We supply behaviour-testing equipment to neuroscience laboratories. They want a bench platform on which mice from two home cages train day and night with nobody present: each mouse comes by itself, is weighed, puts its own head into restraint, works a steering wheel for water and goes home.

1. It joins two cages whose openings are 40 x 40 mm, with centres 220 mm apart and 148 mm above the bench.
2. Mice weigh 20 to 40 g and are up to 100 mm long without the tail. Each wears a head plate 28 mm across, 7 mm long and 1 mm thick, with an implant up to 9 mm wide above it.
3. One mouse at a time, from either cage. Whatever closes behind it does so within 1 s and presses on a body or tail with 1.5 N at most.
4. Every visit gives a weight to 0.1 g.
5. The restraint holds against a 2 N pull, for 45 minutes at most. If the computer or supply fails, the head is freed and the way home opened. A stop switch frees the head and stills the passages. Staff can free a mouse by hand, without tools.
6. Wheel rotation is read to 1 degree, and licks are sensed. Staff can shift the water outlet at least 8 mm in three directions, and the wheel 8 mm in height.
7. At most 500 x 400 x 220 mm and 6 kg, so that one person can carry it.
8. It takes our 12 V, 3 A adapter (5.5 x 2.1 mm plug), a 25-pin D-sub cable and a water line with a male Luer end.
9. It stands in urine and bedding dust and is wiped with 70 % ethanol. The passages are washed at 50 °C and go back without realigning the restraint. A hand may press on them with 20 N.
10. We need 30 a year. It is a mid-priced laboratory instrument; reliability comes before cost.
11. We have a general machine shop with 3D printers, and outside suppliers for sheet metal, castings, mouldings, plastics, finishing and electronics.

## Design

**What governs the design**

The loads are small: 0.4 N of mouse, 2 N of pull and 20 N from a careless hand. The hard parts are keeping mice apart without hurting one, weighing in a dirty passage, and never leaving a head held.

**1. One T-shaped passage**

Two separate stations would double the scale, restraint and wheel. I join both cages to one corridor by a T instead. The bore is 30 x 30 mm: the head plate's diagonal is √(28² + 7²) = 28.9 mm, so it can turn, and little room is left for a second mouse alongside. The weighing tube is 150 mm long, which takes a 100 mm body and leaves 50 mm for the tail.

**2. Six doors**

Four doors would do for a well-behaved mouse: one at each cage and one at each end of the scale. A follower would then stand in the junction, and letting it out would open the junction to its whole cage. Two more doors, where the branches meet the junction, make each branch a lock of its own.

The latched head plate leaves only 76 mm back to the scale's exit door. That door therefore stays open under the tail during a session, and the entry door closes the space.

**3. A spring closes the door; a servo only permits it**

A servo driving the leaf directly could press with 0.18 N·m / 16.5 mm = 11 N. Instead a crank holds the leaf down, and a light spring lifts it when the crank rises.
- The spring has 28 coils of 0.3 mm wire at a rate of about 0.023 N/mm. It is compressed 50.5 mm on the open door and 17.5 mm on the shut one, which gives 1.2 N and 0.4 N.
- The crank needs at most 1.2 N x 16.5 mm = 0.02 N·m, against 0.06 rated.
- It turns 180 degrees between dead centres, so the servo holds no torque at either end.
- At the top its pin slips under a hook on the slider. A mouse can then push the leaf down only 0.6 mm.

The open leaf lies level with the floor. The slider is acetal on a 4 mm ground rod.

**4. The whole tube is the scale pan**

A loose floor inside a fixed tube would have long gaps for bedding to jam. I float the complete tube on one post, 1.5 mm clear of the leaves at both ends. Tube, pan, post and screws weigh about 145 g; with a 40 g mouse that is 185 g on a 300 g single-point load cell. A set screw under the live end, 0.4 mm away, limits overload.

A hand's 20 N on an end of the tube would still twist the cell with 20 N x 75 mm = 1.5 N·m. So each of the scale's two doors carries an end stop: a 3 mm aluminium plate with a set screw, 72 mm from the cell's middle and 0.2 mm under the tube. The middle screw has as much left under the tube's own 145 g.
- The cell sinks 0.4 mm at 300 g, or 0.136 mm/N. The tube's end therefore meets its stop at 0.2 / 0.136 = 1.5 N at most, which twists the cell with 1.5 N x 75 mm = 0.11 N·m.
- The other 18.5 N act 3 mm beyond the screw and add at most 0.06 N·m. The cell takes 0.17 N·m in all, as from its rated load 57 mm off its middle.
- The screws stand under the tube's midline. A press on its edge, 18 mm aside, therefore still bends the cell lengthwise with up to 20 N x 18 mm = 0.36 N·m.
- A 40 g mouse sinks the tube by about 0.05 mm and leaves the stops clear.

**5. Pins that fall by themselves**

A powered clamp would have to sense the plate first and then squeeze near the skull. Here two acetal rails lift the plate's wings up a 22 degree ramp into a blind groove 1.2 mm high. Each wing rests on 3.6 mm of rail. Two pairs of stainless pins, about 2 g each, ride over the plate and drop behind it. Their hooks can be lifted by hand.

For release, a servo raises two rods 8 mm under the hooks. The first 3 mm is free, so the pins rise 5 mm.
- Under a 2 N pull, side reactions on the pins total about 2.5 x 2 N. At a friction of 0.3 that is 1.5 N, plus about 0.4 N of weight.
- The servo gives 0.06 N·m / 16.5 mm = 3.6 N.

A ball guide carries the lifter. A slotted interrupter sees the plate 0.3 mm after the front pins drop.

**6. Freeing the mouse without mains**

The pins need power to rise, so the interface board carries a 1 F reserve: ½ x (11² − 8²) = 28 J. The release and four doors take at most 5 x 4 W x 0.5 s = 10 J at stall current. A supervisor acts on a lost supply, a lost computer signal, or 40 minutes after the exit door lets a mouse out. The stop switch cuts the door supply only, so the release still works. Seven stalled servos take 7 x 0.8 A x 5 V = 28 W; with the logic and the converters' losses that is about 35 W from the 36 W adapter, at a guessed 85 % efficiency. The losses must be measured; if they are higher, the doors must move in turn.

**7. Wheel and spout**

A bought rubber-tyred wheel, 62.4 mm across, sits on a 1,000-pulse encoder: 0.36 degree a pulse. Bought dovetail stages with 10 mm of travel and self-locking screws set the wheel's height and the spout in three directions. The spout is a ball-tipped feeding needle with a Luer hub. An infrared beam in front of its tip senses licks.

**8. Tubes that wash, on a frame that stays**

Acrylic crazes under ethanol, so the passages are 3 mm clear PVC, cemented. Seven infrared beams, about 7 mm above the floor, shine through the walls without holes. Dowels in fixed metal supports, and in the scale's pan, place the tubes. Thumb screws hold the junction and branches, two screws the weighing tube, and one flush screw the latch tube. With the weighing tube off, the latch tube lifts 3.2 mm and draws out backward under the rails, which stay put.

**9. A 6 mm aluminium deck**

The seats for the door units' spring cups are 4.3 mm deep, so a 4 mm plate would be cut through. Steel at 6 mm would add 440 cm³ x 5.15 g/cm³ = 2.3 kg and break the mass limit.

Front leads drop through bushed holes into the plinth; rear ones pass over the deck's edge. All enter the interface box through its walls after a drip loop, and no cable hole lies above the board.

**Making 30 a year**

- No moulds: the volume would not repay them.
- Flat metal pieces: laser-cut, most of them then drilled in jigs. Box, plinth and scale cover: folded from 1.5 mm aluminium.
- Tube plates: sawn from strip, or routed where they have steps or holes. PVC is not laser-cut, because it gives off hydrogen chloride.
- Door frames, sliders, rails and guide blocks: milled. Posts, legs and cups: turned.
- Aluminium is anodised or powder coated, stainless passivated, boards varnished.
- Bought: servos, load cell, ball guide, stages, encoder, wheel, beam heads, needle and connectors.

**Assembly and service**

1. Fit the cross stage, wheel stage, posts, plinth and legs to the deck.
2. Build the scale and the six door units aside; trim each door to its dead centres, then screw them down.
3. Fit supports, junction and branches, then the latch, set with a master head plate.
4. Slide in the latch tube, then fit the weighing tube, wheel, spout arm and interface box. Plug in through the rear hatch. Trim the end stops' screws to a 0.2 mm feeler under the weighing tube, which comes off to turn them.
5. To change a door, take off the tubes and any support above it, the beam bracket with its two screws, the two foot screws and one plug. At the scale the bracket's screws hold the end stop too; check its gap afterwards.

**Check against the brief**

- Cage fit: met; 39.4 mm collars in 40 mm openings, at the given centres.
- Head plate and implant: met; 28.8 mm between the side plates, and a 10 mm channel for the implant. Under the latch's tie rod the implant can stand at most 11 mm above the plate; the buyer has still to give its height.
- One mouse at a time: to be tested with animals.
- Door: 1.2 N from the spring by calculation, met up to the last 3 mm; there the crank pin can catch the hook's tip and press harder, with the servo's 11 N behind it: missed. Before release each slider needs a sensor, so that the pin goes under the hook only if the leaf has followed, and otherwise turns back; to be tested with a thin tail, and for the time it adds. The hook has 0.6 mm of play and the pin can meet its tip 0.4 mm before the top, which leaves the sensor 0.2 mm of stroke, or 3 degrees of the crank, in which to tell: sensor and hook have to be worked out together. The model below does not yet have the sensors. 0.5 s set, to be tested with dirt in the guides.
- Weight to 0.1 g: to be tested, also with bedding and urine at the end stops.
- 2 N pull and release under it: met by calculation; the pins stand upright behind the plate, and release takes 1.9 N of the servo's 3.6 N; friction to be tested.
- 45 minutes: set at 40; to be tested with the supervisor's firmware. Release on failure and on stop: energy suffices; to be tested with the same firmware. The stop also cuts the doors' supply; a crank caught in mid-stroke must then hold against the spring's 0.02 N·m, which isn't shown, or get a brake.
- Hand release: met; the pins rise 6 mm by hand, and 1.2 mm frees the plate.
- Wheel reading 0.36 degree, adjustments 10 mm: met. Lick sensing: to be tested.
- Size: met; 436 x 333 x 189 mm with the spout fully out, leads included and pins raised.
- Mass: about 4.5 kg estimated; to be weighed.
- Supply, computer and water connections: met; 5.5 x 2.1 mm socket, 25-pin D-sub, female Luer.
- Urine, dust and ethanol: not shown; the interface box stands on the bench with open corners, which must be sealed, and the bought plastics need an ethanol test.
- Washing without realignment: met by layout; clear PVC serves to about 60 °C; repeatability to be tested.
- 20 N hand press: to be tested. At the weighing tube's ends the stops cut the load cell's twist from 1.5 to 0.17 N·m by calculation; that the cell bears this, and 0.36 N·m lengthwise from a press on the tube's edge, is to be confirmed with its maker; if the press on the edge is too much for it, each end stop needs two screws, under the tube's edges.
- Cost: not costed.

Weak spots still open:
- The latched head has about 1 mm of play fore and aft, and the interrupter's margin is only 0.3 mm; the tolerances from pins to interrupter must be added up before release.
- A mouse held by the rear pins alone is not seen; the time limit frees it. The firmware must lift the pins sooner if the interrupter hasn't seen the plate.
- Bedding or a drop of urine caught between an end stop's screw and the weighing tube falsifies the weight until it is wiped away. The screws need a shield, which isn't in the model yet.
- Until the sliders have their sensors, nothing senses the leaf itself. A blocked door stays about 3 mm under the roof until its next stroke, and a leaf jammed in a narrow band near the top can stall its servo.
- The door spring's fatigue margin is estimated at only 1.2, and servo life is untested. The spring's maker must confirm the one and an endurance run the other: a dead release servo leaves the head held.

design.py (build123d, millimetres) builds the pieces and their assembly, and ends with product, the parts list, where each made piece names the folder of its shop programs. Its other words: bodies: what moves as one, the first standing still; joins: how the copies of a body hold; joints: a tree, each at 0 in the pose drawn; stops: copies that meet at the end of a range; loops: pins that close a linkage; couples: gears, screws, belts and cables; followers: pushed along until they touch; springs: their two ends; cables: drawn only; order: each copy with the way it comes from, and how far; show: about six seconds of the product at work; carries: the load of its use; yearly: how many are made in a year; spec: the ratings, loads, sizes and flows of such a product; drives: what moves each axis; tools: tool points with their payload. Part 1 of 4:

FILE: design.py
"""Self head-restraint training platform for mice: dual-cage version with scale and steering wheel."""
import math
from collections import defaultdict, namedtuple

from build123d import *


UP, DOWN, AHEAD, BACK, FAR, NEAR = (0, 0, 1), (0, 0, -1), (1, 0, 0), (-1, 0, 0), (0, 1, 0), (0, -1, 0)
SIDES = (-1, 1)
ON_BASE = (Align.CENTER, Align.CENTER, Align.MIN)
HANGING = (Align.CENTER, Align.CENTER, Align.MAX)

# ---------------------------------------------------------------- threads and holes
PITCH = {2: 0.4, 2.5: 0.45, 3: 0.5, 4: 0.7}  # ISO metric coarse
CLEARANCE = {2: 2.4, 2.5: 2.9, 3: 3.4, 4: 4.5}  # ISO 273 medium
SINK = 2.25  # countersink diameter per thread diameter, for ISO 10642
LEAD_IN, CONE_SEAT, SPACER = 0.3, 0.85, (6, 3.2)
Bore = namedtuple("Bore", "kind size at along depth")


def bores(kind, size, places, along, depth):
    """Holes of one kind: "clear", "sunk", "tap" (blind) or "nut" (tapped through) by thread; "plain", "blind", "flat" (a flat floor), "coned" (a conical seat) or "ream" by diameter."""
    return [Bore(kind, size, tuple(at), along, depth) for at in places]


def level(points, z):
    return [(x, y, z) for x, y in points]


def both_sides(points):
    return [(x, s * y) for x, y in points for s in SIDES]


# ---------------------------------------------------------------- deck, plinth and interface box
DECK, DECK_T, DECK_R = 60, 6, 3
UNDER_DECK = DECK - DECK_T
DECK_BACK, WING_FRONT, DECK_FRONT = -165, -82, 142
WING_HALF, DECK_HALF = 162, 107
SHEET, BEND_R, CORNER_GAP, RELIEF = 1.5, 1.5, 0.4, 1
BOX_BACK, BOX_FRONT, BOX_HALF, BOX_H = -158, -83, 133, UNDER_DECK
BOX_X = (BOX_BACK + BOX_FRONT) / 2
BOX_LIP = 11
BOX_SCREWS = both_sides([(BOX_X + s * 31, BOX_HALF + 6.5) for s in SIDES])
PLINTH_FRONT, PLINTH_HALF, PLINTH_H = 172, 93, 42
LEGS = both_sides([(-55, 68), (100, 68)])
LEG_D, FOOT_D, FOOT_H = 14, 15, 10
LEG_L = UNDER_DECK - SHEET - FOOT_H
TRUNK_GROMMET, END_GROMMET = (20, 15, 25, 1.8), (14, 10, 18, 1.5)  # hole, bore, flange, flange thickness
TRUNK_Y, TRUNK_Z, END_X, END_Z, REAR_Y = 20, 38, -131, 39, 104  # cable entries of the box, all in its walls
HATCH, HATCH_LAP, HATCH_Z, CLINCH = (156, 34), (11, 5), 28, (4.2, 0.9, 6.3, 1.5)  # opening in the back wall, for the plugs and the fuse
HATCH_SCREWS = [(a * (HATCH[0] + HATCH_LAP[0]) / 2, HATCH_Z + b * 12) for a in SIDES for b in SIDES]  # y, z
JACK_AT, JACK_HOLE = (-146, 39), 8.2  # x, z on the far end wall
SWITCH_AT, SWITCH_CUT = (152, 33), (19.2, 12.9)  # x, z on the plinth's far wall, beside the wheel
DSUB_Z, DSUB_CUT, DSUB_PITCH = 19, (40.8, 10.4), 47.04  # D-sub 25 to IEC 60807: room for the mating shell, and screw pitch
SCREWLOCK = (4.75, 4.8, 4.5)  # hexagon, height and stud of the D-sub's 4-40 screwlocks
BOARD_T = 1.6
MAIN_BOARD, MAIN_BOARD_Z, STANDOFF_D = (60, 180), 8, 4.2
MAIN_SCREWS = both_sides([(s * 25.5, 85.5) for s in SIDES]) + [(s * 25.5, 0) for s in SIDES]
TOOL_HOLE = 4

# ---------------------------------------------------------------- corridor
BORE, WALL = 30, 3
TUBE = BORE + 2 * WALL
FLOOR = DECK + 73
TUBE_Z, TUBE_MID, ROOF_Z = FLOOR - WALL, FLOOR + BORE / 2, FLOOR + BORE
SCALE_TUBE, LATCH_TUBE, DOOR_GAP = 150, 47, 4
SCALE_GAP = DOOR_GAP + 1  # the weighing tube stands 1.5 clear of its two leaves
CROSS_X, CAGE_Y, CAGE_END = -122, 110, -193
CROSS_FRONT, CROSS_BACK = CROSS_X + TUBE / 2, CROSS_X - TUBE / 2
JUNCTION_HALF = 23
JUNCTION_END = -SCALE_TUBE / 2 - SCALE_GAP
BRANCH_START = JUNCTION_HALF + DOOR_GAP
CAGE_SLOT = -161
LEAF_GROOVE = 1.3  # in the walls at the cage doors
CAGE_OPENING, COLLAR_PLAY = 40, 0.6  # the collar slips into the cage's 40 x 40 opening
COLLAR, COLLAR_L = CAGE_OPENING - COLLAR_PLAY, 16
LATCH_START = SCALE_TUBE / 2 + SCALE_GAP
LATCH_X = LATCH_START + LATCH_TUBE
SUPPORT_T, LATCH_SUPPORT_T = 3, 5
POST_D, POST_STUD, STUD_M, STUD_NECK, STUD_RELIEF = 6, 5.6, 4, 3, 1.3
TOMMY_D = 2  # halfway up, away from the bending at the foot
POST_L, LATCH_POST_L = TUBE_Z - SUPPORT_T - DECK, TUBE_Z - LATCH_SUPPORT_T - DECK
BRANCH_POSTS = [(-107.5, 120), (-131, 72.5)]
JUNCTION_POSTS = [(CROSS_X + s * 15, -s * 6) for s in SIDES]
LATCH_POSTS = both_sides([(88, 13)]) + [(116, 13)]
DOWEL_D, DOWEL_L, DOWEL_SEAT, DOWEL_HOLE = 3, 6, 2.98, 3.2  # dowels place the tubes and screws hold them down; they come off for washing
BRANCH_DOWELS = [(CROSS_X, 40), (CROSS_X - 24, CAGE_Y)]
JUNCTION_DOWELS = [(CROSS_X - 11, -8), (CROSS_X + 26, 0)]
LATCH_DOWELS = [(88, 0), (112, 0)]
BRANCH_HOLD, JUNCTION_HOLD = (CROSS_X + 10, 77), (CROSS_X, 0)  # a thumb screw from below, into an insert in the floor
THUMB_SCREW, INSERT_D = (12, 2.5, 6), 4  # head, its height, thread length
LATCH_HOLD = (LATCH_X + 10, 0)  # a flush screw in the tongue, reached between the guide blocks

# ---------------------------------------------------------------- door unit: x toward the leaf, z from the deck
FOOT_PLATE, FOOT_T, FOOT_SCREW_Y = (42, 68), 1.5, 29.5
SLEEVE, SLEEVE_WALL, SLEEVE_R = (40, 50), 1.5, 2
HOUSING_H, LID_T, LID_R = 60, 2, 1.5
FRAME_TOP = HOUSING_H - LID_T
LEAF_X, LEAF_W, LEAF_LOW, LEAF_PLAY = 23, 32, 2, 0.3
LEAF_TOP, STROKE = FLOOR - DECK, BORE + WALL  # open, the leaf is level with the floor; shut, with the top of the roof
OVERTRAVEL = 0.5  # from each dead centre of the crank to the slider's stop, so that the servo never stalls
LEAF_SCREWS = (5, 10)
GUIDE, GUIDE_Y, GUIDE_Z, GUIDE_PITCH, GUIDE_LIP = (6.5, 6, 20), 19.3, 48, 12, 2
FRAME_BACK, FRAME_FRONT, FRAME_BAR = -5, 7, 3
FRAME_FAR, FRAME_NEAR = SLEEVE[1] / 2 - SLEEVE_WALL, -22  # the frame bears on the sleeve's far wall, and a set screw takes up the tube's tolerance
FRAME_SCREW_Y, FRAME_RIB, FRAME_R = 10, (6.5, 13.5), 2.2
SIDE_SCREWS = {1: 55, -1: 7}  # height of the screw in each side
DOOR_SERVO = (-1.8, -14, 36)  # seat of the ears, on the output's axis
SERVO_ROOM, SERVO_WINDOW = (-20.6, 13, 48), (13.2, 23.8, FRAME_R)
CRANK_R, CRANK_PIN, DOOR_TURN = STROKE / 2, (4, 4), 180  # from dead centre to dead centre
ROD_X, ROD_D, ROD_L, ROD_SEAT, ROD_SLIP = 3, 4, 62, 3.97, 4.03  # an h6 shaft, pressed into the frame's upper bar from below; its foot stands in the spring cup
SLIDER_W, SLIDER_H, SLIDER_BACK, SLIDER_EYE, NOSE = 9, 10.5, -1.3, 9.2, (FOOT_T + OVERTRAVEL, 12.5)
SLIDER_TOP = FRAME_TOP - FRAME_BAR - STROKE - OVERTRAVEL
LEDGE_Z = DOOR_SERVO[2] - CRANK_R - CRANK_PIN[0] / 2
YOKE_X, YOKE_END, YOKE_LOW, YOKE_SLOT = (15.3, 17.7), -20, 9, CRANK_PIN[0] + OVERTRAVEL + 0.1  # the open slider still reaches its stop
LOCK_REACH, LOCK_T = 1.5, 1.7  # the yoke's hook reaches past the dead centre and over the pin
NOSE_SLOT = (SLIDER_W + 1, NOSE[1] + STROKE + 3)
CUP_D, CUP_H, CUP_HEAD, CUP_PLAY = 7, ROD_L - FRAME_TOP, 8, 0.1  # hangs by its head in the foot, under the frame, and places the unit in the deck
SPRING_D, SPRING_WIRE, SPRING_COILS, SPRING_FREE = 5.1, 0.3, 28, 64  # 1.2 N on the open door and 0.4 N on the shut one, which weighs 0.14 N; soft enough for millions of strokes
SPRING_Z = -2.5  # the floor of the cup
SPRING_L, SPRING_WAY = SLIDER_TOP - SLIDER_H - SPRING_Z, SPRING_D + 0.5
DOOR_BOARD, DOOR_BOARD_Y, DOOR_BOARD_Z, DOOR_BOARD_SCREWS = (32, 44), 15, 29, (27, 46)
DOOR_SOCKET, SOCKET_WINDOW = (-10.5, 19), (10, 8)  # x, z
SERVO_SOCKET = (-10.5, 36)
TRIMMERS, TRIMMER_HOLE = [(3.5, 16), (11, 16)], 4  # set to the crank's two dead centres, before the unit is screwed down
DOORS = {  # middle of the housing, and the way that its leaf faces
    "exit": (LATCH_START - DOOR_GAP / 2 - LEAF_X, 0, 0),
    "entry": (JUNCTION_END + DOOR_GAP / 2 + LEAF_X, 0, 180),
    "near branch": (CROSS_X, -JUNCTION_HALF - DOOR_GAP / 2 - LEAF_X, 90),
    "far branch": (CROSS_X, JUNCTION_HALF + DOOR_GAP / 2 + LEAF_X, -90),
    "near cage": (CAGE_SLOT + LEAF_X, -CAGE_Y, 180),
    "far cage": (CAGE_SLOT + LEAF_X, CAGE_Y, 180),
}
DOOR_AT = {name: Pos(x, y, DECK) * Rot(0, 0, turn) for name, (x, y, turn) in DOORS.items()}

# ---------------------------------------------------------------- bought servo, 13 g with metal gears
SERVO_CASE, SERVO_UP, SERVO_AXIS = (22.8, 12.2, 22.7), 6.8, 6.1
SERVO_EARS, SERVO_EAR_T, SERVO_PITCH = 32.3, 2.5, 27.8
SERVO_BOSS, SERVO_BOSS_TOP, SPLINE_D, SPLINE_TOP = 11.6, 10.8, 4.8, 13.8
SERVO_MID = SERVO_AXIS - SERVO_CASE[0] / 2
SERVO_HOLES = [SERVO_MID + s * SERVO_PITCH / 2 for s in SIDES]
SERVO_LEAD = (SERVO_AXIS, 0, -11.9)
HORN_HUB, HORN_LOW, HORN_T, HORN_TOP = 7.2, 11.3, 2, 15

# ---------------------------------------------------------------- beams
HEAD, HEAD_Y, HEAD_Z, HEAD_SCREWS, HEAD_SCREW_Y, LENS_Z = (8, 11, 20), 22, 3, (5, 13), 4, 17
HEAD_CAP, HEAD_LEAD_Y = 5, 8.8  # the seam under the lens cap, and where the lead leaves the underside
BRACKET_T, BRACKET_STRIP, BRACKET_HALF, BRACKET_TAB, TAB_H = SHEET, (-9, 3), 29, 8, 20  # the leads drop past its ends
LONG_REACH, SHORT_REACH = 14, 6  # from the bracket's screws to the beam
JUNCTION_BEAM_X, BEAM_SPACER = -85, 6

# ---------------------------------------------------------------- scale
SCALE_FOOT, SCALE_FOOT_T = (-32, 32, -19, 70), 3
SCALE_FOOT_SCREWS = [(s * 27.5, y) for s in SIDES for y in (40, 64)]
PEDESTAL, PEDESTAL_Y, PEDESTAL_SCREWS = (16, 50, 12), 37, [(0, 20), (0, 54)]
BED_Z, BED_T = DECK + SCALE_FOOT_T + PEDESTAL[2], 5
COVER_HALF, COVER_NEAR, COVER_FAR, COVER_TOP, COVER_H = 23, -65, 98, DECK + 54, 40
COVER_SCREWS = (-50, 83)
CELL, CELL_Y, CELL_SPACER, CELL_PITCH = (12, 70, 22), -27, 3, 7.5
CELL_Z = BED_Z + BED_T + CELL_SPACER
CELL_LIVE = [(0, s * CELL_PITCH / 2) for s in SIDES]
CELL_FIXED = [(0, 2 * CELL_Y + s * CELL_PITCH / 2) for s in SIDES]
CELL_DOWEL_L, CELL_PLAY = 12, 0.1  # four dowels flank the fixed end and keep the cell square
CELL_DOWELS = [(a * (CELL[0] + DOWEL_D + CELL_PLAY) / 2, 2 * CELL_Y + b * 5.5) for a in SIDES for b in SIDES]
OVERLOAD_AT, OVERLOAD_GAP = (0, 0), 0.4  # set from below, to touch at the cell's rated load
END_STOP, END_STOP_T, END_STOP_X, END_STOP_GAP = (-4, SLEEVE[0] / 2, -14, 14), 3, 17, 0.2  # on the doors under the weighing tube's ends; x from the middle of the housing
PAN, PAN_T, PAN_DOWELS = (54, 52), 5, [(-20, 22), (20, -22)]
PAN_HOLDS = [(x, -y) for x, y in PAN_DOWELS]  # two screws through the flange
PAN_Z = TUBE_Z - WALL - PAN_T
PAN_POST_D, PAN_POST_L, PAN_POST_HOLE = 14, PAN_Z - CELL_Z - CELL[2], 17
AMP_BOARD, AMP_Y, AMP_SPACER, AMP_SCREWS = (36, 44), 42, 5, [(-14, -18), (14, 18)]

# ---------------------------------------------------------------- latch: x from the tube's end, heights from the floor
HEAD_PLATE = (7, 28, 1)  # the implant that the latch takes: along the corridor, across it, thick
LATCH_IN, FAR_T = HEAD_PLATE[1] + 0.8, 2
NEAR_T = 3  # thick enough for the threads of the guide and the guard
NEAR_OUT, FAR_OUT = LATCH_IN / 2 + NEAR_T, LATCH_IN / 2 + FAR_T
SIDE_LOW, SIDE_TOP, SIDE_HEEL, SIDE_W, NOSE_X, NOSE_TOP, NOSE_LOW = -8.5, 37.7, 18.5, 30, 39, 25.3, 16.5
SIDE_LEAD, SIDE_LEAD_ANGLE = 1.2, 20  # a bevel leads the head plate from the tube's wall in between the side plates
TONGUE_L, TONGUE_W = 17, LATCH_IN - 0.4
GROOVE_Z, GROOVE_H, GROOVE_END = 19, HEAD_PLATE[2] + 0.2, 36.6
RAIL_T, RAIL_TIP, RAMP_TOP, JAW_X, JAW_LEAD = 4, (-18, 6), 16, 30.3, 1.4
RAIL_LOW = WALL + 0.5  # the tube lifts off its dowels under the rails, and draws out backward
BLOCK_TOP, BLOCK_LOW, BLOCK_TIP, BLOCK_KNEE, BLOCK_GAP = 29.6, 21.5, (-7, 27.8), 13.6, 10  # the implant passes between the two blocks
BLOCK_T = (LATCH_IN - BLOCK_GAP) / 2
PIN_MID, PIN_PITCH, PIN_T, PIN_FOOT, PIN_STEM, PIN_STEP = 20.7, 10.6, 2, 5.2, 2, 1
PIN_TOP, HOOK_Z, HOOK_L, HOOK_LIP, PIN_HEEL, PIN_TIP = 50, 46, 7.2, 0.6, 21.7, 19
PIN_SHOULDER = 33  # meets the lift rod while the heel is still in its way
PIN_SLOT = (PIN_FOOT + 0.3, PIN_T + 0.2)
TIE_Z, LIFT_ROD_D, LIFT_ROD_Z, LIFT_ROD_PITCH, LIFT_ROD_L, LIFT = 33.5, 4, 41, 8.6, 40, 8
LIFT_ROD_SEAT = 3.98  # the rods are m6 pins, pressed through the lifter
PIN_FREE = LIFT_ROD_Z - LIFT_ROD_D / 2 - PIN_SHOULDER
LIFT_RODS = [(PIN_MID + s * LIFT_ROD_PITCH / 2, LIFT_ROD_Z) for s in SIDES]
BLOCK_SCREWS, RAIL_SCREWS = [(9, 26.3), (PIN_MID, 26.3)], [(8, 9.5), (PIN_MID, 9.5)]
NEAR_JAW_SCREW, FAR_JAW_SCREW = (34.5, 23), (32.2, 23)  # each holds a jaw to its side plate; the far one holds the board too
HEEL_SCREWS = [(x, -WALL - LATCH_SUPPORT_T / 2) for x in (5, 14)]
WAY_X, WAY_LOW, WAY_L, WAY_SCREWS = 23.5, 1, 31, (6, 21)  # size 7 miniature guide
WAY_W, WAY_H, WAY_SINK = 7, 4.8, 2.3
CARRIAGE, CARRIAGE_GAP, CARRIAGE_BLOCK, CARRIAGE_HOLES = (17, 22.5, 8), 1.5, 13.5, (12, 8)
CARRIAGE_Z = WAY_LOW + CARRIAGE[1] / 2
CARRIAGE_SCREWS = [(WAY_X + a * CARRIAGE_HOLES[0] / 2, CARRIAGE_Z + b * CARRIAGE_HOLES[1] / 2) for a in SIDES for b in SIDES]
LIFTER_T, LIFTER_GAP, LIFTER_PAD_T, LIFTER_PAD = 3, 0.3, 2, (11.7, 33, 15)
LIFTER_DEPTH = CARRIAGE[2] + LIFTER_PAD_T - LIFTER_GAP
LIFTER_HEAD, LIFTER_NECK, LIFTER_LEG, LIFTER_TOE = (12, 29.4, 7), (18.5, 24.5), (9, 14.7), (0.3, 8.4)
RELEASE_AT = (-10, -14.5)  # axis of the release servo
RELEASE_Y = -NEAR_OUT - LIFTER_GAP - CRANK_PIN[1] + HORN_TOP - HORN_T
RELEASE_TURN = math.degrees(math.asin(LIFT / CRANK_R))
SERVO_BLOCK, SERVO_BLOCK_SCREW = (4, 10, 9.5), 7.7
SERVO_BLOCK_X = [RELEASE_AT[0] + x for x in SERVO_HOLES]
GUARD, GUARD_T, GUARD_AT, GUARD_SCREWS, GUARD_POST = 25, 3, (10, 17.5), [(3.5, 14), (3.5, 26)], (5, 10.5)
LATCHED_X = PIN_MID + (PIN_PITCH + PIN_FOOT) / 2 + HEAD_PLATE[0]  # the head plate's front edge as the front pins drop
EYE_AT = (LATCHED_X + 0.3, GROOVE_Z + GROOVE_H / 2)  # the beam is cut only after they have dropped
EYE, EYE_GAP, EYE_LEADS = (2.6, 5.5, 4.8), (3, 3.3), (2, 4.55)  # Sharp GP1S094HCZ0F: body, slot, pitch of the leads
EYE_WINDOW, EYE_WASHER = (EYE[0] + 0.2, EYE[1] + 0.9), 0.5
EYE_POCKET = EYE[2] - EYE_WASHER - FAR_T + 0.2  # blind, so that the far groove keeps its whole length
EYE_BOARD, EYE_SOCKET = [(17, 12), (NOSE_X, 12), (NOSE_X, 25.6), (30, 25.6), (17, 23.6)], (20.8, 17.8)

# ---------------------------------------------------------------- stages, wheel and spout
STAGE, STAGE_H, STAGE_BASE_T, STAGE_TRAVEL, STAGE_PLAY = 25, 15, 5, 5, 0.05
DOVETAIL, STAGE_NUT = (4.5, 6.5, 11), (6, 5)
SCREW_Z, KNOB_D, KNOB_L, KNOB_GAP, KNOB_SCREW = 8, 13, 12, 5.5, 4
STAGE_BASE_HOLES, STAGE_TABLE_HOLES = both_sides([(-6, 10), (6, 10)]), both_sides([(-10, 10), (10, 10)])
CROSS_STAGE, STAGE_SET = (128, -72), {"spout y": 0, "spout x": -4, "spout z": -4, "wheel height": 4}
ANGLE_FOOT, ANGLE_WEB, ANGLE_H, ANGLE_STAGE_Z = 3, (-3, 2), 31, 21.5
WHEEL_STAGE, RISER_T = (125, 31.5), 5
WHEEL_D, WHEEL_W, WHEEL_X, WHEEL_Z, RIM_D, RIM_W, TREADS = 62.4, 20, 158.5, DECK + 40.5, 43.2, 18, 24
HUB_WEB, HUB_BORE, WASHER = (-1.5, 4.5), 6, (9, 3.2, 0.8)
ENCODER_D, ENCODER_L, ENCODER_BOSS, ENCODER_PCD, SHAFT_D, SHAFT_L, SHAFT_FLAT = 20, 18.5, (8, 1.5), 14, 4, 11, 1.5
ENCODER_X = WHEEL_STAGE[0] + ANGLE_WEB[1] + STAGE_H
ENCODER_PLATE_T = 3
ADAPTER_D, ADAPTER_L, ADAPTER_SPIGOT, ADAPTER_BORE, ADAPTER_SCREW, ADAPTER_FLAT = 12, 9.5, (5.95, 5.8), 6.5, 3, 2.45
ARM_T, ARM_H, ARM_PAD, ARM_LEG_W, ARM_LEG_SHIFT, ARM_LEG_END, ARM_SLOPE = 3, 18.5, 31, 12, 2.5, 7, 60
PIVOT = (69, -15)  # of the cross bar, from the middle of the spout's lift table
CROSS_BAR, SPOUT_SLOPE = 8, 56
HOLDER_W, HOLDER_H, HOLDER_UP, HOLDER_DOWN, HOLDER_TOP = 10, 12, 3.5, 15.5, 5.5
CAP_L, CAP_W, CAP_T, CAP_SCREW_Y, CAP_SLIT = 14.5, 12, 4, 3, 0.3
CAP_X = HOLDER_DOWN - CAP_L / 2
SPOUT_D, SPOUT_BORE, SPOUT_TIP, SPOUT_END, SPOUT_BALL, LUER = 1.5, 1.1, -47, 60, 2.6, (5.5, 17, 5)  # the tip stands 3 short of the lick beam
FORK_L, FORK_HALF, FORK_BAR, FORK_SHIFT, FORK_SCREWS = 50, 30, 6, -1.5, (-16.5, -21)
LICK_D, LICK_X, LICK_CHANNEL = 3, -46, 2
CROSS_BAR_L = -CROSS_STAGE[1] - ANGLE_WEB[1] - STAGE_H - ARM_T - HOLDER_W / 2

# cable ways through the deck, wide enough for a plug and lined with snap bushes; none lies over the interface box
BUSH_HOLE, BUSH_WALL, BUSH_BARB, BUSH_FINGER, BUSH_ROOM = 12, 0.75, 0.4, 4, 14.5
MIDDLE_WAY, EXIT_WAY = ({s: (x, s * y) for s in SIDES} for x, y in ((-62, 46), (40, 41)))
ENTRY_WAY, SCALE_WAY, LATCH_WAY, LICK_WAY = (-43.5, -41), (0, 77), (100, 32), (104, -44)
PLINTH_WAYS = [*MIDDLE_WAY.values(), *EXIT_WAY.values(), ENTRY_WAY, SCALE_WAY, LATCH_WAY, LICK_WAY]


# ================================================================ features that many pieces share
def drill(holes):
    """Cuts the holes in the part that is being built. Threads stand at their major diameter."""
    alike = defaultdict(list)
    for hole in holes:
        alike[hole.kind, hole.size, hole.depth].append(Plane(hole.at, z_dir=-Vector(hole.along)).location)
    for (kind, size, depth), mouths in alike.items():
        d = CLEARANCE[size] if kind in ("clear", "sunk") else size
        with Locations(*mouths):
            Cylinder(d / 2, depth, align=HANGING, mode=Mode.SUBTRACT)
            if kind == "tap":
                Cylinder((size - PITCH[size]) / 2, depth + 3 * PITCH[size], align=HANGING, mode=Mode.SUBTRACT)
            if kind == "blind":
                with Locations((0, 0, -depth)):
                    Cone(0, d / 2, 0.3 * d, align=HANGING, mode=Mode.SUBTRACT)
            if mouth := {"sunk": SINK * size, "ream": d + 2 * LEAD_IN, "coned": d + 2 * CONE_SEAT}.get(kind):
                Cone(d / 2, mouth / 2, (mouth - d) / 2, align=HANGING, mode=Mode.SUBTRACT)


def outline(corners, r=0):
    """A flat outline through corners (x, y), or (x, y, radius) where the radius isn't r."""
    with BuildSketch() as sketch:
        Polygon(*[c[:2] for c in corners], align=None)
        for corner in corners:
            if radius := corner[2] if len(corner) > 2 else r:
                fillet(sketch.vertices().sort_by_distance((*corner[:2], 0))[0], radius)
    return sketch.sketch


def corners_of(x0, x1, y0, y1):
    return [(x0, y0), (x1, y0), (x1, y1), (x0, y1)]


def centred(length, width):
    return corners_of(-length / 2, length / 2, -width / 2, width / 2)


def mirrored(half):
    """A whole outline from its half on the far side of the x axis."""
    return list(half) + [(c[0], -c[1], *c[2:]) for c in reversed(half)]


def slab(x0, x1, y0, y1, z0, z1, mode=Mode.ADD):
    with Locations(((x0 + x1) / 2, (y0 + y1) / 2, (z0 + z1) / 2)):
        Box(abs(x1 - x0), abs(y1 - y0), abs(z1 - z0), mode=mode)


def plate(corners, thickness, r=0, holes=()):
    with BuildPart() as part:
        extrude(outline(corners, r), thickness, dir=UP)
        drill(holes)
    return part.part


def turned(profile, holes=()):
    """A round piece about z, from its half section (radius, z)."""
    with BuildPart() as part:
        with BuildSketch(Plane.XZ):
            Polygon(*profile, align=None)
        revolve(axis=Axis.Z)
        drill(holes)
    return part.part


def rod_profile(d, length, c=LEAD_IN):
    return [(0, 0), (d / 2 - c, 0), (d / 2, c), (d / 2, length - c), (d / 2 - c, length), (0, length)]


def sleeve(d, bore, length):
    return turned([(bore / 2, 0), (d / 2, 0), (d / 2, length), (bore / 2, length)])


def bend(centre, inward, toward, length, t=SHEET, r=BEND_R):
    """The quarter round of a bent sheet about centre, from the direction inward to toward, and length long."""
    with BuildSketch(Plane(centre, x_dir=inward, z_dir=Vector(inward).cross(Vector(toward)))) as section:
        Circle(r + t)
        Circle(r, mode=Mode.SUBTRACT)
        Rectangle(r + t, r + t, align=Align.MIN, mode=Mode.INTERSECT)
    extrude(section.sketch, length / 2, both=True)


def tray(x0, x1, y0, y1, height, back=True):
    """A sheet floor on z = 0 with walls folded up; the walls along y run on to close the corners."""
    k = BEND_R + SHEET
    start = x0 + k * back
    slab(start, x1 - k, y0 + k, y1 - k, 0, SHEET)
    for x, s in [(x1, 1)] + [(x0, -1)] * back:
        bend((x - s * k, (y0 + y1) / 2, k), DOWN, (s, 0, 0), y1 - y0 - 2 * k)
        slab(x, x - s * SHEET, y0 + k, y1 - k, k, k + RELIEF)
        slab(x, x - s * SHEET, y0, y1, k + RELIEF, height)
    for y, s in ((y0, -1), (y1, 1)):
        bend(((start + x1 - k) / 2, y - s * k, k), DOWN, (0, s, 0), x1 - k - start)
        slab(start, x1 - k, y, y - s * SHEET, k, k + RELIEF)
        slab(x0 + (SHEET + CORNER_GAP) * back, x1 - SHEET - CORNER_GAP, y, y - s * SHEET, k + RELIEF, height)


def point(frame, *at):
    return tuple((frame * Pos(*at)).position)


def way(frame, direction):
    return tuple(round(v, 6) for v in (frame * Pos(*direction)).position - frame.position)


def on_deck(frame, points):
    return [point(frame, x, y, 0)[:2] for x, y in points]


def turned_over(z):
    return Pos(0, 0, z) * Rot(180, 0, 0)


# ================================================================ deck, plinth and box
Y_STAGE_AT = Pos(*CROSS_STAGE, DECK) * Rot(0, 0, -90)
RISER_AT = Pos(*WHEEL_STAGE, DECK) * Rot(0, 0, -90)
ALL_POSTS = both_sides(BRANCH_POSTS) + JUNCTION_POSTS + LATCH_POSTS
FOOT_SCREWS, FRAME_SCREWS = both_sides([(0, FOOT_SCREW_Y)]), both_sides([(0, FRAME_SCREW_Y)])
CROSS_STAGE_SCREWS = bores("sunk", 2, level(on_deck(Y_STAGE_AT, STAGE_BASE_HOLES), 0), UP, DECK_T)
DECK_HOLES = [
    *bores("nut", STUD_M, level(ALL_POSTS + LEGS, DECK_T), DOWN, DECK_T),
    *bores("nut", 3, level([p for at in DOOR_AT.values() for p in on_deck(at, FOOT_SCREWS)] + SCALE_FOOT_SCREWS + BOX_SCREWS, DECK_T), DOWN, DECK_T),
    *bores("nut", 2, level(on_deck(RISER_AT, STAGE_TABLE_HOLES), DECK_T), DOWN, DECK_T),
    *CROSS_STAGE_SCREWS,
    *bores("plain", TOOL_HOLE, [(*OVERLOAD_AT, DECK_T)], DOWN, DECK_T),
]
DECK_SEATS = [
    *bores("flat", 6, level([p for at in DOOR_AT.values() for p in on_deck(at, FRAME_SCREWS)], DECK_T), DOWN, 2),  # for the screw heads under the door feet
    *bores("flat", CUP_D + CUP_PLAY, level([p for at in DOOR_AT.values() for p in on_deck(at, [(ROD_X, 0)])], DECK_T), DOWN, CUP_H + 0.3),  # for the spring cups
]


def make_deck(holes=DECK_HOLES + DECK_SEATS):
    with BuildPart() as deck:
        extrude(outline(mirrored([(DECK_BACK, WING_HALF), (WING_FRONT, WING_HALF), (WING_FRONT, DECK_HALF), (DECK_FRONT, DECK_HALF)]), DECK_R), DECK_T, dir=UP)
        with Locations(*PLINTH_WAYS):
            Hole(BUSH_HOLE / 2)
        drill(holes)
    return deck.part


KEY_WAYS = [OVERLOAD_AT] + [hole.at[:2] for hole in CROSS_STAGE_SCREWS]  # for a hexagon key from below
PLINTH_HOLES = [(x, -y, d) for points, d in ((PLINTH_WAYS, BUSH_ROOM), (LEGS, CLEARANCE[STUD_M]), (KEY_WAYS, TOOL_HOLE + 1)) for x, y in points]


def make_plinth():
    """Drawn as it is folded, top face down. The interface box closes its back."""
    with BuildPart() as plinth:
        tray(BOX_FRONT, PLINTH_FRONT, -PLINTH_HALF, PLINTH_HALF, PLINTH_H, back=False)
        for x, y, d in PLINTH_HOLES:
            with Locations((x, y)):
                Hole(d / 2)
        with Locations((SWITCH_AT[0], -PLINTH_HALF, UNDER_DECK - SWITCH_AT[1])):
            Box(SWITCH_CUT[0], 2 * SHEET, SWITCH_CUT[1], mode=Mode.SUBTRACT)
    return plinth.part


BOX_FLOOR_HOLES = [(BOX_X + x, y, STANDOFF_D) for x, y in MAIN_SCREWS]
BOX_FRONT_HOLES = [(s * TRUNK_Y, TRUNK_Z, TRUNK_GROMMET[0]) for s in SIDES]  # y, z, diameter
BOX_END_HOLES = {-1: [(END_X, END_Z, END_GROMMET[0])],  # x, z, diameter
                 1: [(END_X, END_Z, END_GROMMET[0]), (*JACK_AT, JACK_HOLE), *[(BOX_X + s * DSUB_PITCH / 2, DSUB_Z, 3.2) for s in SIDES]]}
BOX_BACK_HOLES = [(s * REAR_Y, END_Z, END_GROMMET[0]) for s in SIDES] + [(y, z, CLINCH[0]) for y, z in HATCH_SCREWS]
HATCH_HOLES = bores("clear", 3, [(y, z - HATCH_Z, SHEET) for y, z in HATCH_SCREWS], DOWN, SHEET)


def make_interface_box():
    k, lip_w = BEND_R + SHEET, BOX_FRONT - BOX_BACK - 2 * (SHEET + CORNER_GAP)
    with BuildPart() as box:
        tray(BOX_BACK, BOX_FRONT, -BOX_HALF, BOX_HALF, BOX_H)
        for s in SIDES:  # the end walls turn outward under the deck
            slab(BOX_X - lip_w / 2, BOX_X + lip_w / 2, s * BOX_HALF, s * (BOX_HALF - SHEET), BOX_H - k, BOX_H, Mode.SUBTRACT)
            bend((BOX_X, s * (BOX_HALF + BEND_R), BOX_H - k), (0, -s, 0), UP, lip_w)
            slab(BOX_X - lip_w / 2, BOX_X + lip_w / 2, s * (BOX_HALF + BEND_R), s * (BOX_HALF + BOX_LIP), BOX_H - SHEET, BOX_H)
            drill([Bore("plain", d, (x, s * BOX_HALF, z), (0, -s, 0), SHEET) for x, z, d in BOX_END_HOLES[s]])
        with Locations((BOX_X, BOX_HALF, DSUB_Z)):
            Box(DSUB_CUT[0], 2 * SHEET, DSUB_CUT[1], mode=Mode.SUBTRACT)
        with BuildSketch(Plane.YZ.offset(BOX_BACK)):
            with Locations((0, HATCH_Z)):
                RectangleRounded(*HATCH, 3)
        extrude(amount=SHEET, mode=Mode.SUBTRACT)
        drill([Bore("plain", d, (BOX_BACK, y, z), AHEAD, SHEET) for y, z, d in BOX_BACK_HOLES])
        drill([Bore("plain", d, (BOX_FRONT, y, z), BACK, SHEET) for y, z, d in BOX_FRONT_HOLES])
        drill([Bore("plain", d, (x, y, 0), UP, SHEET) for x, y, d in BOX_FLOOR_HOLES])
        drill(bores("clear", 3, level(BOX_SCREWS, BOX_H), DOWN, SHEET))
    return box.part


def make_hatch():
    return plate(centred(*[size + 2 * lap for size, lap in zip(HATCH, HATCH_LAP)]), SHEET, 3, HATCH_HOLES)


def stud_profile(d, length, stud):
    """A post on z = 0 with a threaded stud below it."""
    r, neck = STUD_M / 2, STUD_NECK / 2
    return [(0, -stud), (r - 0.5, -stud), (r, 0.5 - stud), (r, -STUD_RELIEF), (neck, -STUD_RELIEF), (neck, 0), *rod_profile(d, length)[1:]]


def post_holes(d, length, thread, depth):
    return bores("tap", thread, [(0, 0, length)], DOWN, depth) + bores("plain", TOMMY_D, [(0, d / 2, length / 2)], NEAR, d)


POST_HOLES, LATCH_POST_HOLES, LEG_HOLES = post_holes(POST_D, POST_L, 3, 8), post_holes(POST_D, LATCH_POST_L, 3, 8), post_holes(LEG_D, LEG_L, 4, 11.5)
POST_PROFILE, LATCH_POST_PROFILE = stud_profile(POST_D, POST_L, POST_STUD), stud_profile(POST_D, LATCH_POST_L, POST_STUD)
LEG_PROFILE = stud_profile(LEG_D, LEG_L, POST_STUD + SHEET)


def make_post():
    return turned(POST_PROFILE, POST_HOLES)


def make_latch_post():
    return turned(LATCH_POST_PROFILE, LATCH_POST_HOLES)


def make_leg():
    return turned(LEG_PROFILE, LEG_HOLES)


# ================================================================ door unit
DOOR_FOOT_HOLES = bores("clear", 3, level(FOOT_SCREWS, FOOT_T), DOWN, FOOT_T) + bores("clear", 2.5, level(FRAME_SCREWS, 0), UP, FOOT_T)
CUP_HOLE = bores("coned", CUP_D + CUP_PLAY, [(ROD_X, 0, FOOT_T)], DOWN, FOOT_T)
LID_HOLES = bores("clear", 2.5, level(FRAME_SCREWS, LID_T), DOWN, LID_T)


def make_door_foot(holes=CUP_HOLE):
    return plate(centred(*FOOT_PLATE), FOOT_T, 1, DOOR_FOOT_HOLES + holes)


def make_door_lid():
    with BuildPart() as lid:
        extrude(outline(centred(*SLEEVE), SLEEVE_R), LID_T, dir=UP)
        fillet(lid.edges().group_by(Axis.Z)[-1], LID_R)
        drill(LID_HOLES)
    return lid.part


FRAME_HOLES = [
    *bores("nut", 2, [(DOOR_SERVO[0], DOOR_SERVO[1], DOOR_SERVO[2] + z) for z in SERVO_HOLES], BACK, DOOR_SERVO[0] - FRAME_BACK),
    *bores("ream", ROD_SEAT, [(ROD_X, 0, FRAME_TOP)], DOWN, FRAME_BAR),
    *bores("plain", SPRING_WAY, [(ROD_X, 0, FOOT_T)], UP, FRAME_BAR),
    *bores("tap", 2.5, level(FRAME_SCREWS, FRAME_TOP), DOWN, 6),
    *bores("tap", 2.5, level(FRAME_SCREWS, FOOT_T), UP, 5.5),
    *bores("tap", 2.5, [(0, FRAME_FAR, SIDE_SCREWS[1])], NEAR, 5.5),
    *bores("tap", 2, [(0, DOOR_BOARD_Y, z) for z in DOOR_BOARD_SCREWS], NEAR, 4.2),
]


def make_door_frame(holes=FRAME_HOLES):
    """The upright plate inside the housing: it carries the servo, the guide rod and the board."""
    inner, rib = FRAME_RIB
    low, high, r = FOOT_T + FRAME_BAR, FRAME_TOP - FRAME_BAR, FRAME_R
    room_y, room_low, room_high = SERVO_ROOM
    with BuildPart() as frame:
        with BuildSketch(Plane.YZ.offset(FRAME_BACK)):
            add(outline([(FRAME_NEAR, FOOT_T), (FRAME_FAR, FOOT_T), (FRAME_FAR, low), (DOOR_BOARD_Y, low, 0), (DOOR_BOARD_Y, high - FRAME_BAR, 0),
                         (FRAME_FAR, high - FRAME_BAR), (FRAME_FAR, FRAME_TOP), (FRAME_NEAR, FRAME_TOP)], 0.5))
            for z0, z1 in zip((low, *[z + 2.5 for z in DOOR_BOARD_SCREWS[:1]]), [z - 2.5 for z in DOOR_BOARD_SCREWS]):  # the board bears on two pads only
                add(outline(corners_of(rib, rib + 2 * r + 1, z0, z1), r), mode=Mode.SUBTRACT)
            add(outline(corners_of(rib, rib + 2 * r + 1, high - FRAME_BAR - 2 * r - 0.1, high - FRAME_BAR), r), mode=Mode.SUBTRACT)
        extrude(amount=FRAME_FRONT - FRAME_BACK)
        with BuildSketch(Plane.YZ.offset(DOOR_SERVO[0])):
            add(outline([(-inner - 1, low), (inner + 1, low), (inner + 1, high), (-inner - 1, high), (-inner - 1, room_high, 0), (room_y, room_high), (room_y, room_low), (-inner - 1, room_low, 0)], r))
        extrude(amount=FRAME_FRONT - DOOR_SERVO[0], mode=Mode.SUBTRACT)
        with BuildSketch(Plane.YZ):
            with Locations((DOOR_SERVO[1], DOOR_SERVO[2] + SERVO_MID)):
                RectangleRounded(*SERVO_WINDOW)
        extrude(amount=FRAME_BACK, mode=Mode.SUBTRACT)
        drill(holes)
    return frame.part


GUIDE_SCREWS = [(s * GUIDE_Y, GUIDE_Z + k * GUIDE_PITCH / 2) for s in SIDES for k in SIDES]
SLEEVE_SCREW = bores("clear", 2.5, [(0, SLEEVE[1] / 2, SIDE_SCREWS[1])], NEAR, SLEEVE_WALL)
SLEEVE_SET_SCREW = bores("nut", 3, [(0, -SLEEVE[1] / 2, SIDE_SCREWS[-1])], FAR, SLEEVE_WALL)
SLEEVE_HOLES = [
    *bores("nut", 2, [(SLEEVE[0] / 2, y, z) for y, z in GUIDE_SCREWS], BACK, SLEEVE_WALL),
    *bores("plain", TRIMMER_HOLE, [(x, SLEEVE[1] / 2, z) for x, z in TRIMMERS], NEAR, SLEEVE_WALL),
    *SLEEVE_SCREW, *SLEEVE_SET_SCREW,
]


def make_door_sleeve(holes=SLEEVE_HOLES):
    with BuildPart() as housing:
        with BuildSketch(Plane.XY.offset(FOOT_T)):
            RectangleRounded(*SLEEVE, SLEEVE_R)
            RectangleRounded(SLEEVE[0] - 2 * SLEEVE_WALL, SLEEVE[1] - 2 * SLEEVE_WALL, SLEEVE_R - SLEEVE_WALL, mode=Mode.SUBTRACT)
        extrude(amount=FRAME_TOP - FOOT_T)
        with BuildSketch(Plane.YZ.offset(SLEEVE[0] / 2)):  # open at the foot, so that the sleeve drops over the slider's nose
            RectangleRounded(NOSE_SLOT[0], 2 * NOSE_SLOT[1], FRAME_R)
        extrude(amount=-SLEEVE_WALL, mode=Mode.SUBTRACT)
        with BuildSketch(Plane.XZ.offset(-SLEEVE[1] / 2)):
            with Locations(DOOR_SOCKET):
                RectangleRounded(*SOCKET_WINDOW, FRAME_R)
        extrude(amount=SLEEVE_WALL, mode=Mode.SUBTRACT)
        drill(holes)
    return housing.part


NOSE_END = LEAF_X - WALL / 2
SLIDER_HOLES = bores("ream", ROD_SLIP, [(ROD_X, 0, SLIDER_TOP)], DOWN, SLIDER_H) + bores("tap", 2, [(NOSE_END, 0, z) for z in LEAF_SCREWS], BACK, 6)


def make_door_slider(holes=SLIDER_HOLES):
    """The spring lifts its eye, and the crank pin bears on the ledge of its yoke. At the top of the stroke the pin slips under the hook
    and locks the door; if something is in the doorway the slider lags, and the pin passes over the hook. The rod is oiled; pin and yoke are greased."""
    heel, low, half = FRAME_FRONT + 0.3, SLIDER_TOP - SLIDER_H, SLIDER_W / 2
    tip, root, under = DOOR_SERVO[1] + LOCK_REACH, DOOR_SERVO[1] - CRANK_PIN[0] / 2 - 1, LEDGE_Z + YOKE_SLOT
    with BuildPart() as slider:
        with BuildSketch(Plane.XZ):
            Polygon((SLIDER_BACK, low), (heel, low), (heel, NOSE[0]), (NOSE_END, NOSE[0]), (NOSE_END, NOSE[1]), (SLIDER_EYE, NOSE[1]), (SLIDER_EYE, SLIDER_TOP), (SLIDER_BACK, SLIDER_TOP), align=None)
        extrude(amount=half, both=True)
        with BuildSketch(Plane.YZ.offset(YOKE_X[0])):
            add(outline([(YOKE_END, NOSE[1], 1), (-half, YOKE_LOW), (half, YOKE_LOW), (half, LEDGE_Z), (root, LEDGE_Z, 1.6), (root, under, 1.6), (tip, under),
                         (root + 2, under + LOCK_T), (YOKE_END, under + LOCK_T, 1)]))
        extrude(amount=YOKE_X[1] - YOKE_X[0])
        drill(holes)
    return slider.part


LEAF_HOLES = bores("clear", 2, [(0, z, WALL) for z in LEAF_SCREWS], DOWN, WALL)
GUIDE_HOLES = bores("clear", 2, [(0, s * GUIDE_PITCH / 2, GUIDE[0]) for s in SIDES], DOWN, GUIDE[0])
GUIDE_GROOVE = [LEAF_X - SLEEVE[0] / 2 + s * (WALL / 2 + LEAF_PLAY) for s in SIDES]


def make_leaf(holes=LEAF_HOLES):
    return plate(corners_of(-LEAF_W / 2, LEAF_W / 2, LEAF_LOW, LEAF_TOP), WALL, 1, holes)


def make_leaf_guide(holes=GUIDE_HOLES):
    """The leaf's edge runs in its groove, which faces -x."""
    height, half, end = GUIDE[0], GUIDE[1] / 2, GUIDE[2] / 2
    with BuildPart() as guide:
        slab(-half - GUIDE_LIP, half, -end, end, 0, height)
        slab(-half - GUIDE_LIP, -half, -end, end, *GUIDE_GROOVE, Mode.SUBTRACT)
        drill(holes)
    return guide.part


def make_door_spring():
    """The room that the coils take on the open door."""
    return sleeve(SPRING_D, SPRING_D - 2 * SPRING_WIRE, SPRING_L)


CUP_TOP, CUP_NECK = FOOT_T - CUP_PLAY, FOOT_T - CONE_SEAT - CUP_PLAY / 2
CUP_PROFILE = [(0, -CUP_H), (CUP_D / 2 - LEAD_IN, -CUP_H), (CUP_D / 2, LEAD_IN - CUP_H), (CUP_D / 2, CUP_NECK), (CUP_HEAD / 2, CUP_NECK + (CUP_HEAD - CUP_D) / 2),
               *rod_profile(CUP_HEAD, CUP_TOP, 0.1)[3:]]
CUP_HOLES = [
    *bores("plain", ROD_D + 0.05, [(0, 0, CUP_TOP)], DOWN, CUP_TOP + CUP_H),
    *bores("flat", SPRING_D + 0.3, [(0, 0, CUP_TOP)], DOWN, CUP_TOP - SPRING_Z),
]


def make_spring_cup():
    """Seats the spring below the foot, which makes room for its coils, and steadies the end of the rod."""
    return turned(CUP_PROFILE, CUP_HOLES)


CRANK_PIN_PROFILE, CRANK_PIN_HOLES = rod_profile(*CRANK_PIN, 0.2), bores("nut", 2, [(0, 0, CRANK_PIN[1])], DOWN, CRANK_PIN[1])


def make_crank_pin():
    return turned(CRANK_PIN_PROFILE, CRANK_PIN_HOLES)


def bracket_holes(reach):
    """In the strip, and in the two tabs."""
    tab = -reach - HEAD[0] / 2 - BRACKET_T
    return bores("clear", 2.5, level(FRAME_SCREWS, BRACKET_T), DOWN, BRACKET_T), bores("clear", 2, [(tab, s * (HEAD_Y + HEAD_SCREW_Y), HEAD_Z + z) for s in SIDES for z in HEAD_SCREWS], AHEAD, BRACKET_T)


def bracket_floor(reach):
    heel = -reach - HEAD[0] / 2 + BRACKET_T
    back = BRACKET_STRIP[0] if reach == LONG_REACH else heel + 2 * BRACKET_T
    return mirrored([(BRACKET_STRIP[1], BRACKET_HALF), (heel, BRACKET_HALF), (heel, BRACKET_HALF - BRACKET_TAB), (back, BRACKET_HALF - BRACKET_TAB)])


def beam_bracket(reach):
    face, t = -reach - HEAD[0] / 2, BRACKET_T
    with BuildPart() as bracket:
        extrude(outline(bracket_floor(reach)), t, dir=UP)
        for s in SIDES:
            bend((face + t, s * (BRACKET_HALF - BRACKET_TAB / 2), 2 * t), DOWN, BACK, BRACKET_TAB, t, t)
            slab(face - t, face, s * BRACKET_HALF, s * (BRACKET_HALF - BRACKET_TAB), 2 * t, TAB_H)
        for holes in bracket_holes(reach):
            drill(holes)
    return bracket.part


def make_long_beam_bracket():
    return beam_bracket(LONG_REACH)


def make_short_beam_bracket():
    return beam_bracket(SHORT_REACH)


# ================================================================ tubes, cemented from sawn and routed plates, and their supports
def dowel_holes(points):
    return bores("plain", DOWEL_HOLE, level(points, WALL), DOWN, WALL)


def wall_plate(length, groove=None):
    """A wall between floor and roof, from x = 0; groove: the middle of the leaf's way."""
    with BuildPart() as wall:
        slab(0, length, -BORE / 2, BORE / 2, 0, WALL)
        if groove:
            slab(groove - DOOR_GAP / 2, groove + DOOR_GAP / 2, -BORE / 2, BORE / 2, WALL - LEAF_GROOVE, WALL, Mode.SUBTRACT)
    return wall.part


def branch_outline(end, front=CROSS_FRONT, r=0):
    outer, inner = CAGE_Y + TUBE / 2, CAGE_Y - TUBE / 2
    return [(CROSS_BACK, BRANCH_START), (front, BRANCH_START), (front, outer), (end, outer), (end, inner), (CROSS_BACK, inner, r)]


def junction_outline(end, half=JUNCTION_HALF, front=CROSS_FRONT):
    return mirrored([(CROSS_BACK, half), (front, half), (front, TUBE / 2), (end, TUBE / 2)])

def latch_outline(start, tongue):
    """The shoulders stand back, so that their round corners clear the side plates."""
    return mirrored([(start, TUBE / 2), (LATCH_X - 2, TUBE / 2), (LATCH_X - 2, tongue / 2, 1.6), (LATCH_X + TONGUE_L, tongue / 2)])


FLANGE_HOLES = dowel_holes(PAN_DOWELS) + bores("clear", 3, level(PAN_HOLDS, WALL), DOWN, WALL)
BRANCH_FLOOR_HOLES = dowel_holes(BRANCH_DOWELS) + bores("plain", INSERT_D, [(*BRANCH_HOLD, WALL)], DOWN, WALL)
JUNCTION_FLOOR_HOLES = dowel_holes(JUNCTION_DOWELS) + bores("plain", INSERT_D, [(*JUNCTION_HOLD, WALL)], DOWN, WALL)
LATCH_FLOOR_HOLES = dowel_holes(LATCH_DOWELS) + bores("sunk", 3, [(*LATCH_HOLD, WALL)], DOWN, WALL)


def make_scale_tube_plate():
    return plate(centred(SCALE_TUBE, TUBE), WALL)


def make_scale_tube_wall():
    return wall_plate(SCALE_TUBE)


def make_scale_tube_flange(holes=FLANGE_HOLES):
    return plate(centred(*PAN), WALL, 1, holes)


def make_latch_tube_floor(holes=LATCH_FLOOR_HOLES):
    return plate(latch_outline(LATCH_START, TONGUE_W), WALL, 0, holes)


def make_latch_tube_roof():
    return plate(corners_of(LATCH_START, LATCH_X, -TUBE / 2, TUBE / 2), WALL)


def make_latch_tube_wall():
    return wall_plate(LATCH_TUBE)


def make_junction_floor(holes=JUNCTION_FLOOR_HOLES):
    return plate(junction_outline(JUNCTION_END), WALL, 0, holes)


def make_junction_roof():
    return plate(junction_outline(JUNCTION_END), WALL)


def make_junction_back_wall():
    return wall_plate(2 * JUNCTION_HALF)


def make_junction_side_wall():
    return wall_plate(JUNCTION_END - CROSS_FRONT + WALL)


def make_junction_jamb():
    return wall_plate(JUNCTION_HALF - TUBE / 2)


def make_branch_floor(holes=BRANCH_FLOOR_HOLES):
    return plate(branch_outline(CAGE_SLOT + DOOR_GAP / 2), WALL, 0, holes)


def make_branch_roof():
    with BuildPart() as roof:
        extrude(outline(branch_outline(CAGE_END)), WALL, dir=UP)
        with BuildSketch():  # takes the top of the shut leaf
            with Locations((CAGE_SLOT, CAGE_Y)):
                RectangleRounded(DOOR_GAP, BORE + 2 * LEAF_GROOVE, 0.8)
        extrude(amount=WALL, mode=Mode.SUBTRACT)
    return roof.part


def make_cage_floor():
    return plate(corners_of(CAGE_END, CAGE_SLOT - DOOR_GAP / 2, CAGE_Y - TUBE / 2, CAGE_Y + TUBE / 2), WALL)


def make_branch_front_wall():
    return wall_plate(CAGE_Y + TUBE / 2 - BRANCH_START)


def make_branch_back_wall():
    return wall_plate(CAGE_Y - TUBE / 2 - BRANCH_START)


def make_branch_outer_wall():
    return wall_plate(CROSS_FRONT - WALL - CAGE_END, CAGE_SLOT - CAGE_END)


def make_branch_inner_wall():
    return wall_plate(CROSS_BACK + WALL - CAGE_END, CAGE_SLOT - CAGE_END)


def make_collar():
    with BuildPart() as collar:
        with BuildSketch(Plane.YZ):
            Rectangle(COLLAR, COLLAR)
            Rectangle(TUBE, TUBE, mode=Mode.SUBTRACT)
        extrude(amount=COLLAR_L)
    return collar.part


def support_holes(posts, dowels, hold, t, kind="clear"):
    return bores("sunk", 3, level(posts, t), DOWN, t) + bores("ream", DOWEL_SEAT, level(dowels, t), DOWN, t) + bores(kind, 3, [(*hold, t)], DOWN, t)


def on_side(s, points):
    return [(x, s * y) for x, y in points]


BRANCH_SUPPORT_HOLES = {s: support_holes(on_side(s, BRANCH_POSTS), on_side(s, BRANCH_DOWELS), *on_side(s, [BRANCH_HOLD]), SUPPORT_T) for s in SIDES}
JUNCTION_BEAM_SCREWS = [(JUNCTION_BEAM_X + x, y) for x, y in FRAME_SCREWS]
JUNCTION_SUPPORT_HOLES = support_holes(JUNCTION_POSTS, JUNCTION_DOWELS, JUNCTION_HOLD, SUPPORT_T) + bores("nut", 2.5, level(JUNCTION_BEAM_SCREWS, SUPPORT_T), DOWN, SUPPORT_T)
SERVO_BLOCK_SCREWS = bores("sunk", 2, [(LATCH_X + x, RELEASE_Y + SERVO_BLOCK_SCREW, LATCH_SUPPORT_T) for x in SERVO_BLOCK_X], DOWN, LATCH_SUPPORT_T)
LATCH_SUPPORT_HOLES = [
    *support_holes(LATCH_POSTS, LATCH_DOWELS, LATCH_HOLD, LATCH_SUPPORT_T, "nut"), *SERVO_BLOCK_SCREWS,
    *[Bore("tap", m, (LATCH_X + x, s * LATCH_IN / 2, LATCH_SUPPORT_T / 2), (0, -s, 0), 6) for s, m in ((-1, 2), (1, 2.5)) for x, _ in HEEL_SCREWS],
]


def branch_support(s, holes):
    return plate([(c[0], s * c[1], *c[2:]) for c in branch_outline(CAGE_SLOT + DOOR_GAP / 2 + 0.5, CROSS_FRONT + 1, 2)], SUPPORT_T, 1, holes)


def make_near_support(holes=BRANCH_SUPPORT_HOLES[-1]):
    return branch_support(-1, holes)


def make_far_support(holes=BRANCH_SUPPORT_HOLES[1]):
    return branch_support(1, holes)


def make_junction_support(holes=JUNCTION_SUPPORT_HOLES):
    return plate(junction_outline(JUNCTION_END - 1, JUNCTION_HALF - 0.5, CROSS_FRONT + 1), SUPPORT_T, 1, holes)


def make_latch_support(holes=LATCH_SUPPORT_HOLES):
    return plate(latch_outline(LATCH_START + 2, LATCH_IN), LATCH_SUPPORT_T, 1, holes)


# ================================================================ scale
SCALE_FOOT_HOLES = bores("clear", 3, level(SCALE_FOOT_SCREWS, SCALE_FOOT_T), DOWN, SCALE_FOOT_T) + bores("sunk", 3, level(PEDESTAL_SCREWS, 0), UP, SCALE_FOOT_T)
SCALE_FOOT_HOLES += bores("plain", TOOL_HOLE, [(*OVERLOAD_AT, SCALE_FOOT_T)], DOWN, SCALE_FOOT_T)
PEDESTAL_HOLES = bores("clear", 3, level(PEDESTAL_SCREWS, PEDESTAL[2]), DOWN, PEDESTAL[2])
BED_HALF = COVER_HALF - SHEET
BED_HOLES = [
    *bores("clear", 3, level(CELL_FIXED, 0), UP, BED_T),
    *bores("nut", 3, level(PEDESTAL_SCREWS + [OVERLOAD_AT] + [(x, AMP_Y + y) for x, y in AMP_SCREWS], BED_T), DOWN, BED_T),
    *bores("ream", DOWEL_SEAT, level(CELL_DOWELS, BED_T), DOWN, BED_T),
    *bores("plain", BUSH_HOLE, [(*SCALE_WAY, BED_T)], DOWN, BED_T),
    *[Bore("tap", 2.5, (s * BED_HALF, y, BED_T / 2), (-s, 0, 0), 5.5) for s in SIDES for y in COVER_SCREWS],
]
COVER_SCREW_Z = COVER_TOP - BED_Z - BED_T / 2
COVER_HOLES = [Bore("clear", 2.5, (s * COVER_HALF, -y, COVER_SCREW_Z), (-s, 0, 0), SHEET) for s in SIDES for y in COVER_SCREWS]
PAN_HOLES = bores("sunk", 3, level(CELL_LIVE, PAN_T), DOWN, PAN_T) + bores("ream", DOWEL_SEAT, level(PAN_DOWELS, PAN_T), DOWN, PAN_T) + bores("nut", 3, level(PAN_HOLDS, PAN_T), DOWN, PAN_T)
PAN_POST_PROFILE, PAN_POST_HOLES = rod_profile(PAN_POST_D, PAN_POST_L), bores("clear", 3, level(CELL_LIVE, PAN_POST_L), DOWN, PAN_POST_L)
END_STOP_SCREWS = bores("clear", 2.5, level(FRAME_SCREWS, END_STOP_T), DOWN, END_STOP_T)
END_STOP_HOLES = END_STOP_SCREWS + bores("nut", 3, [(END_STOP_X, 0, END_STOP_T)], DOWN, END_STOP_T)
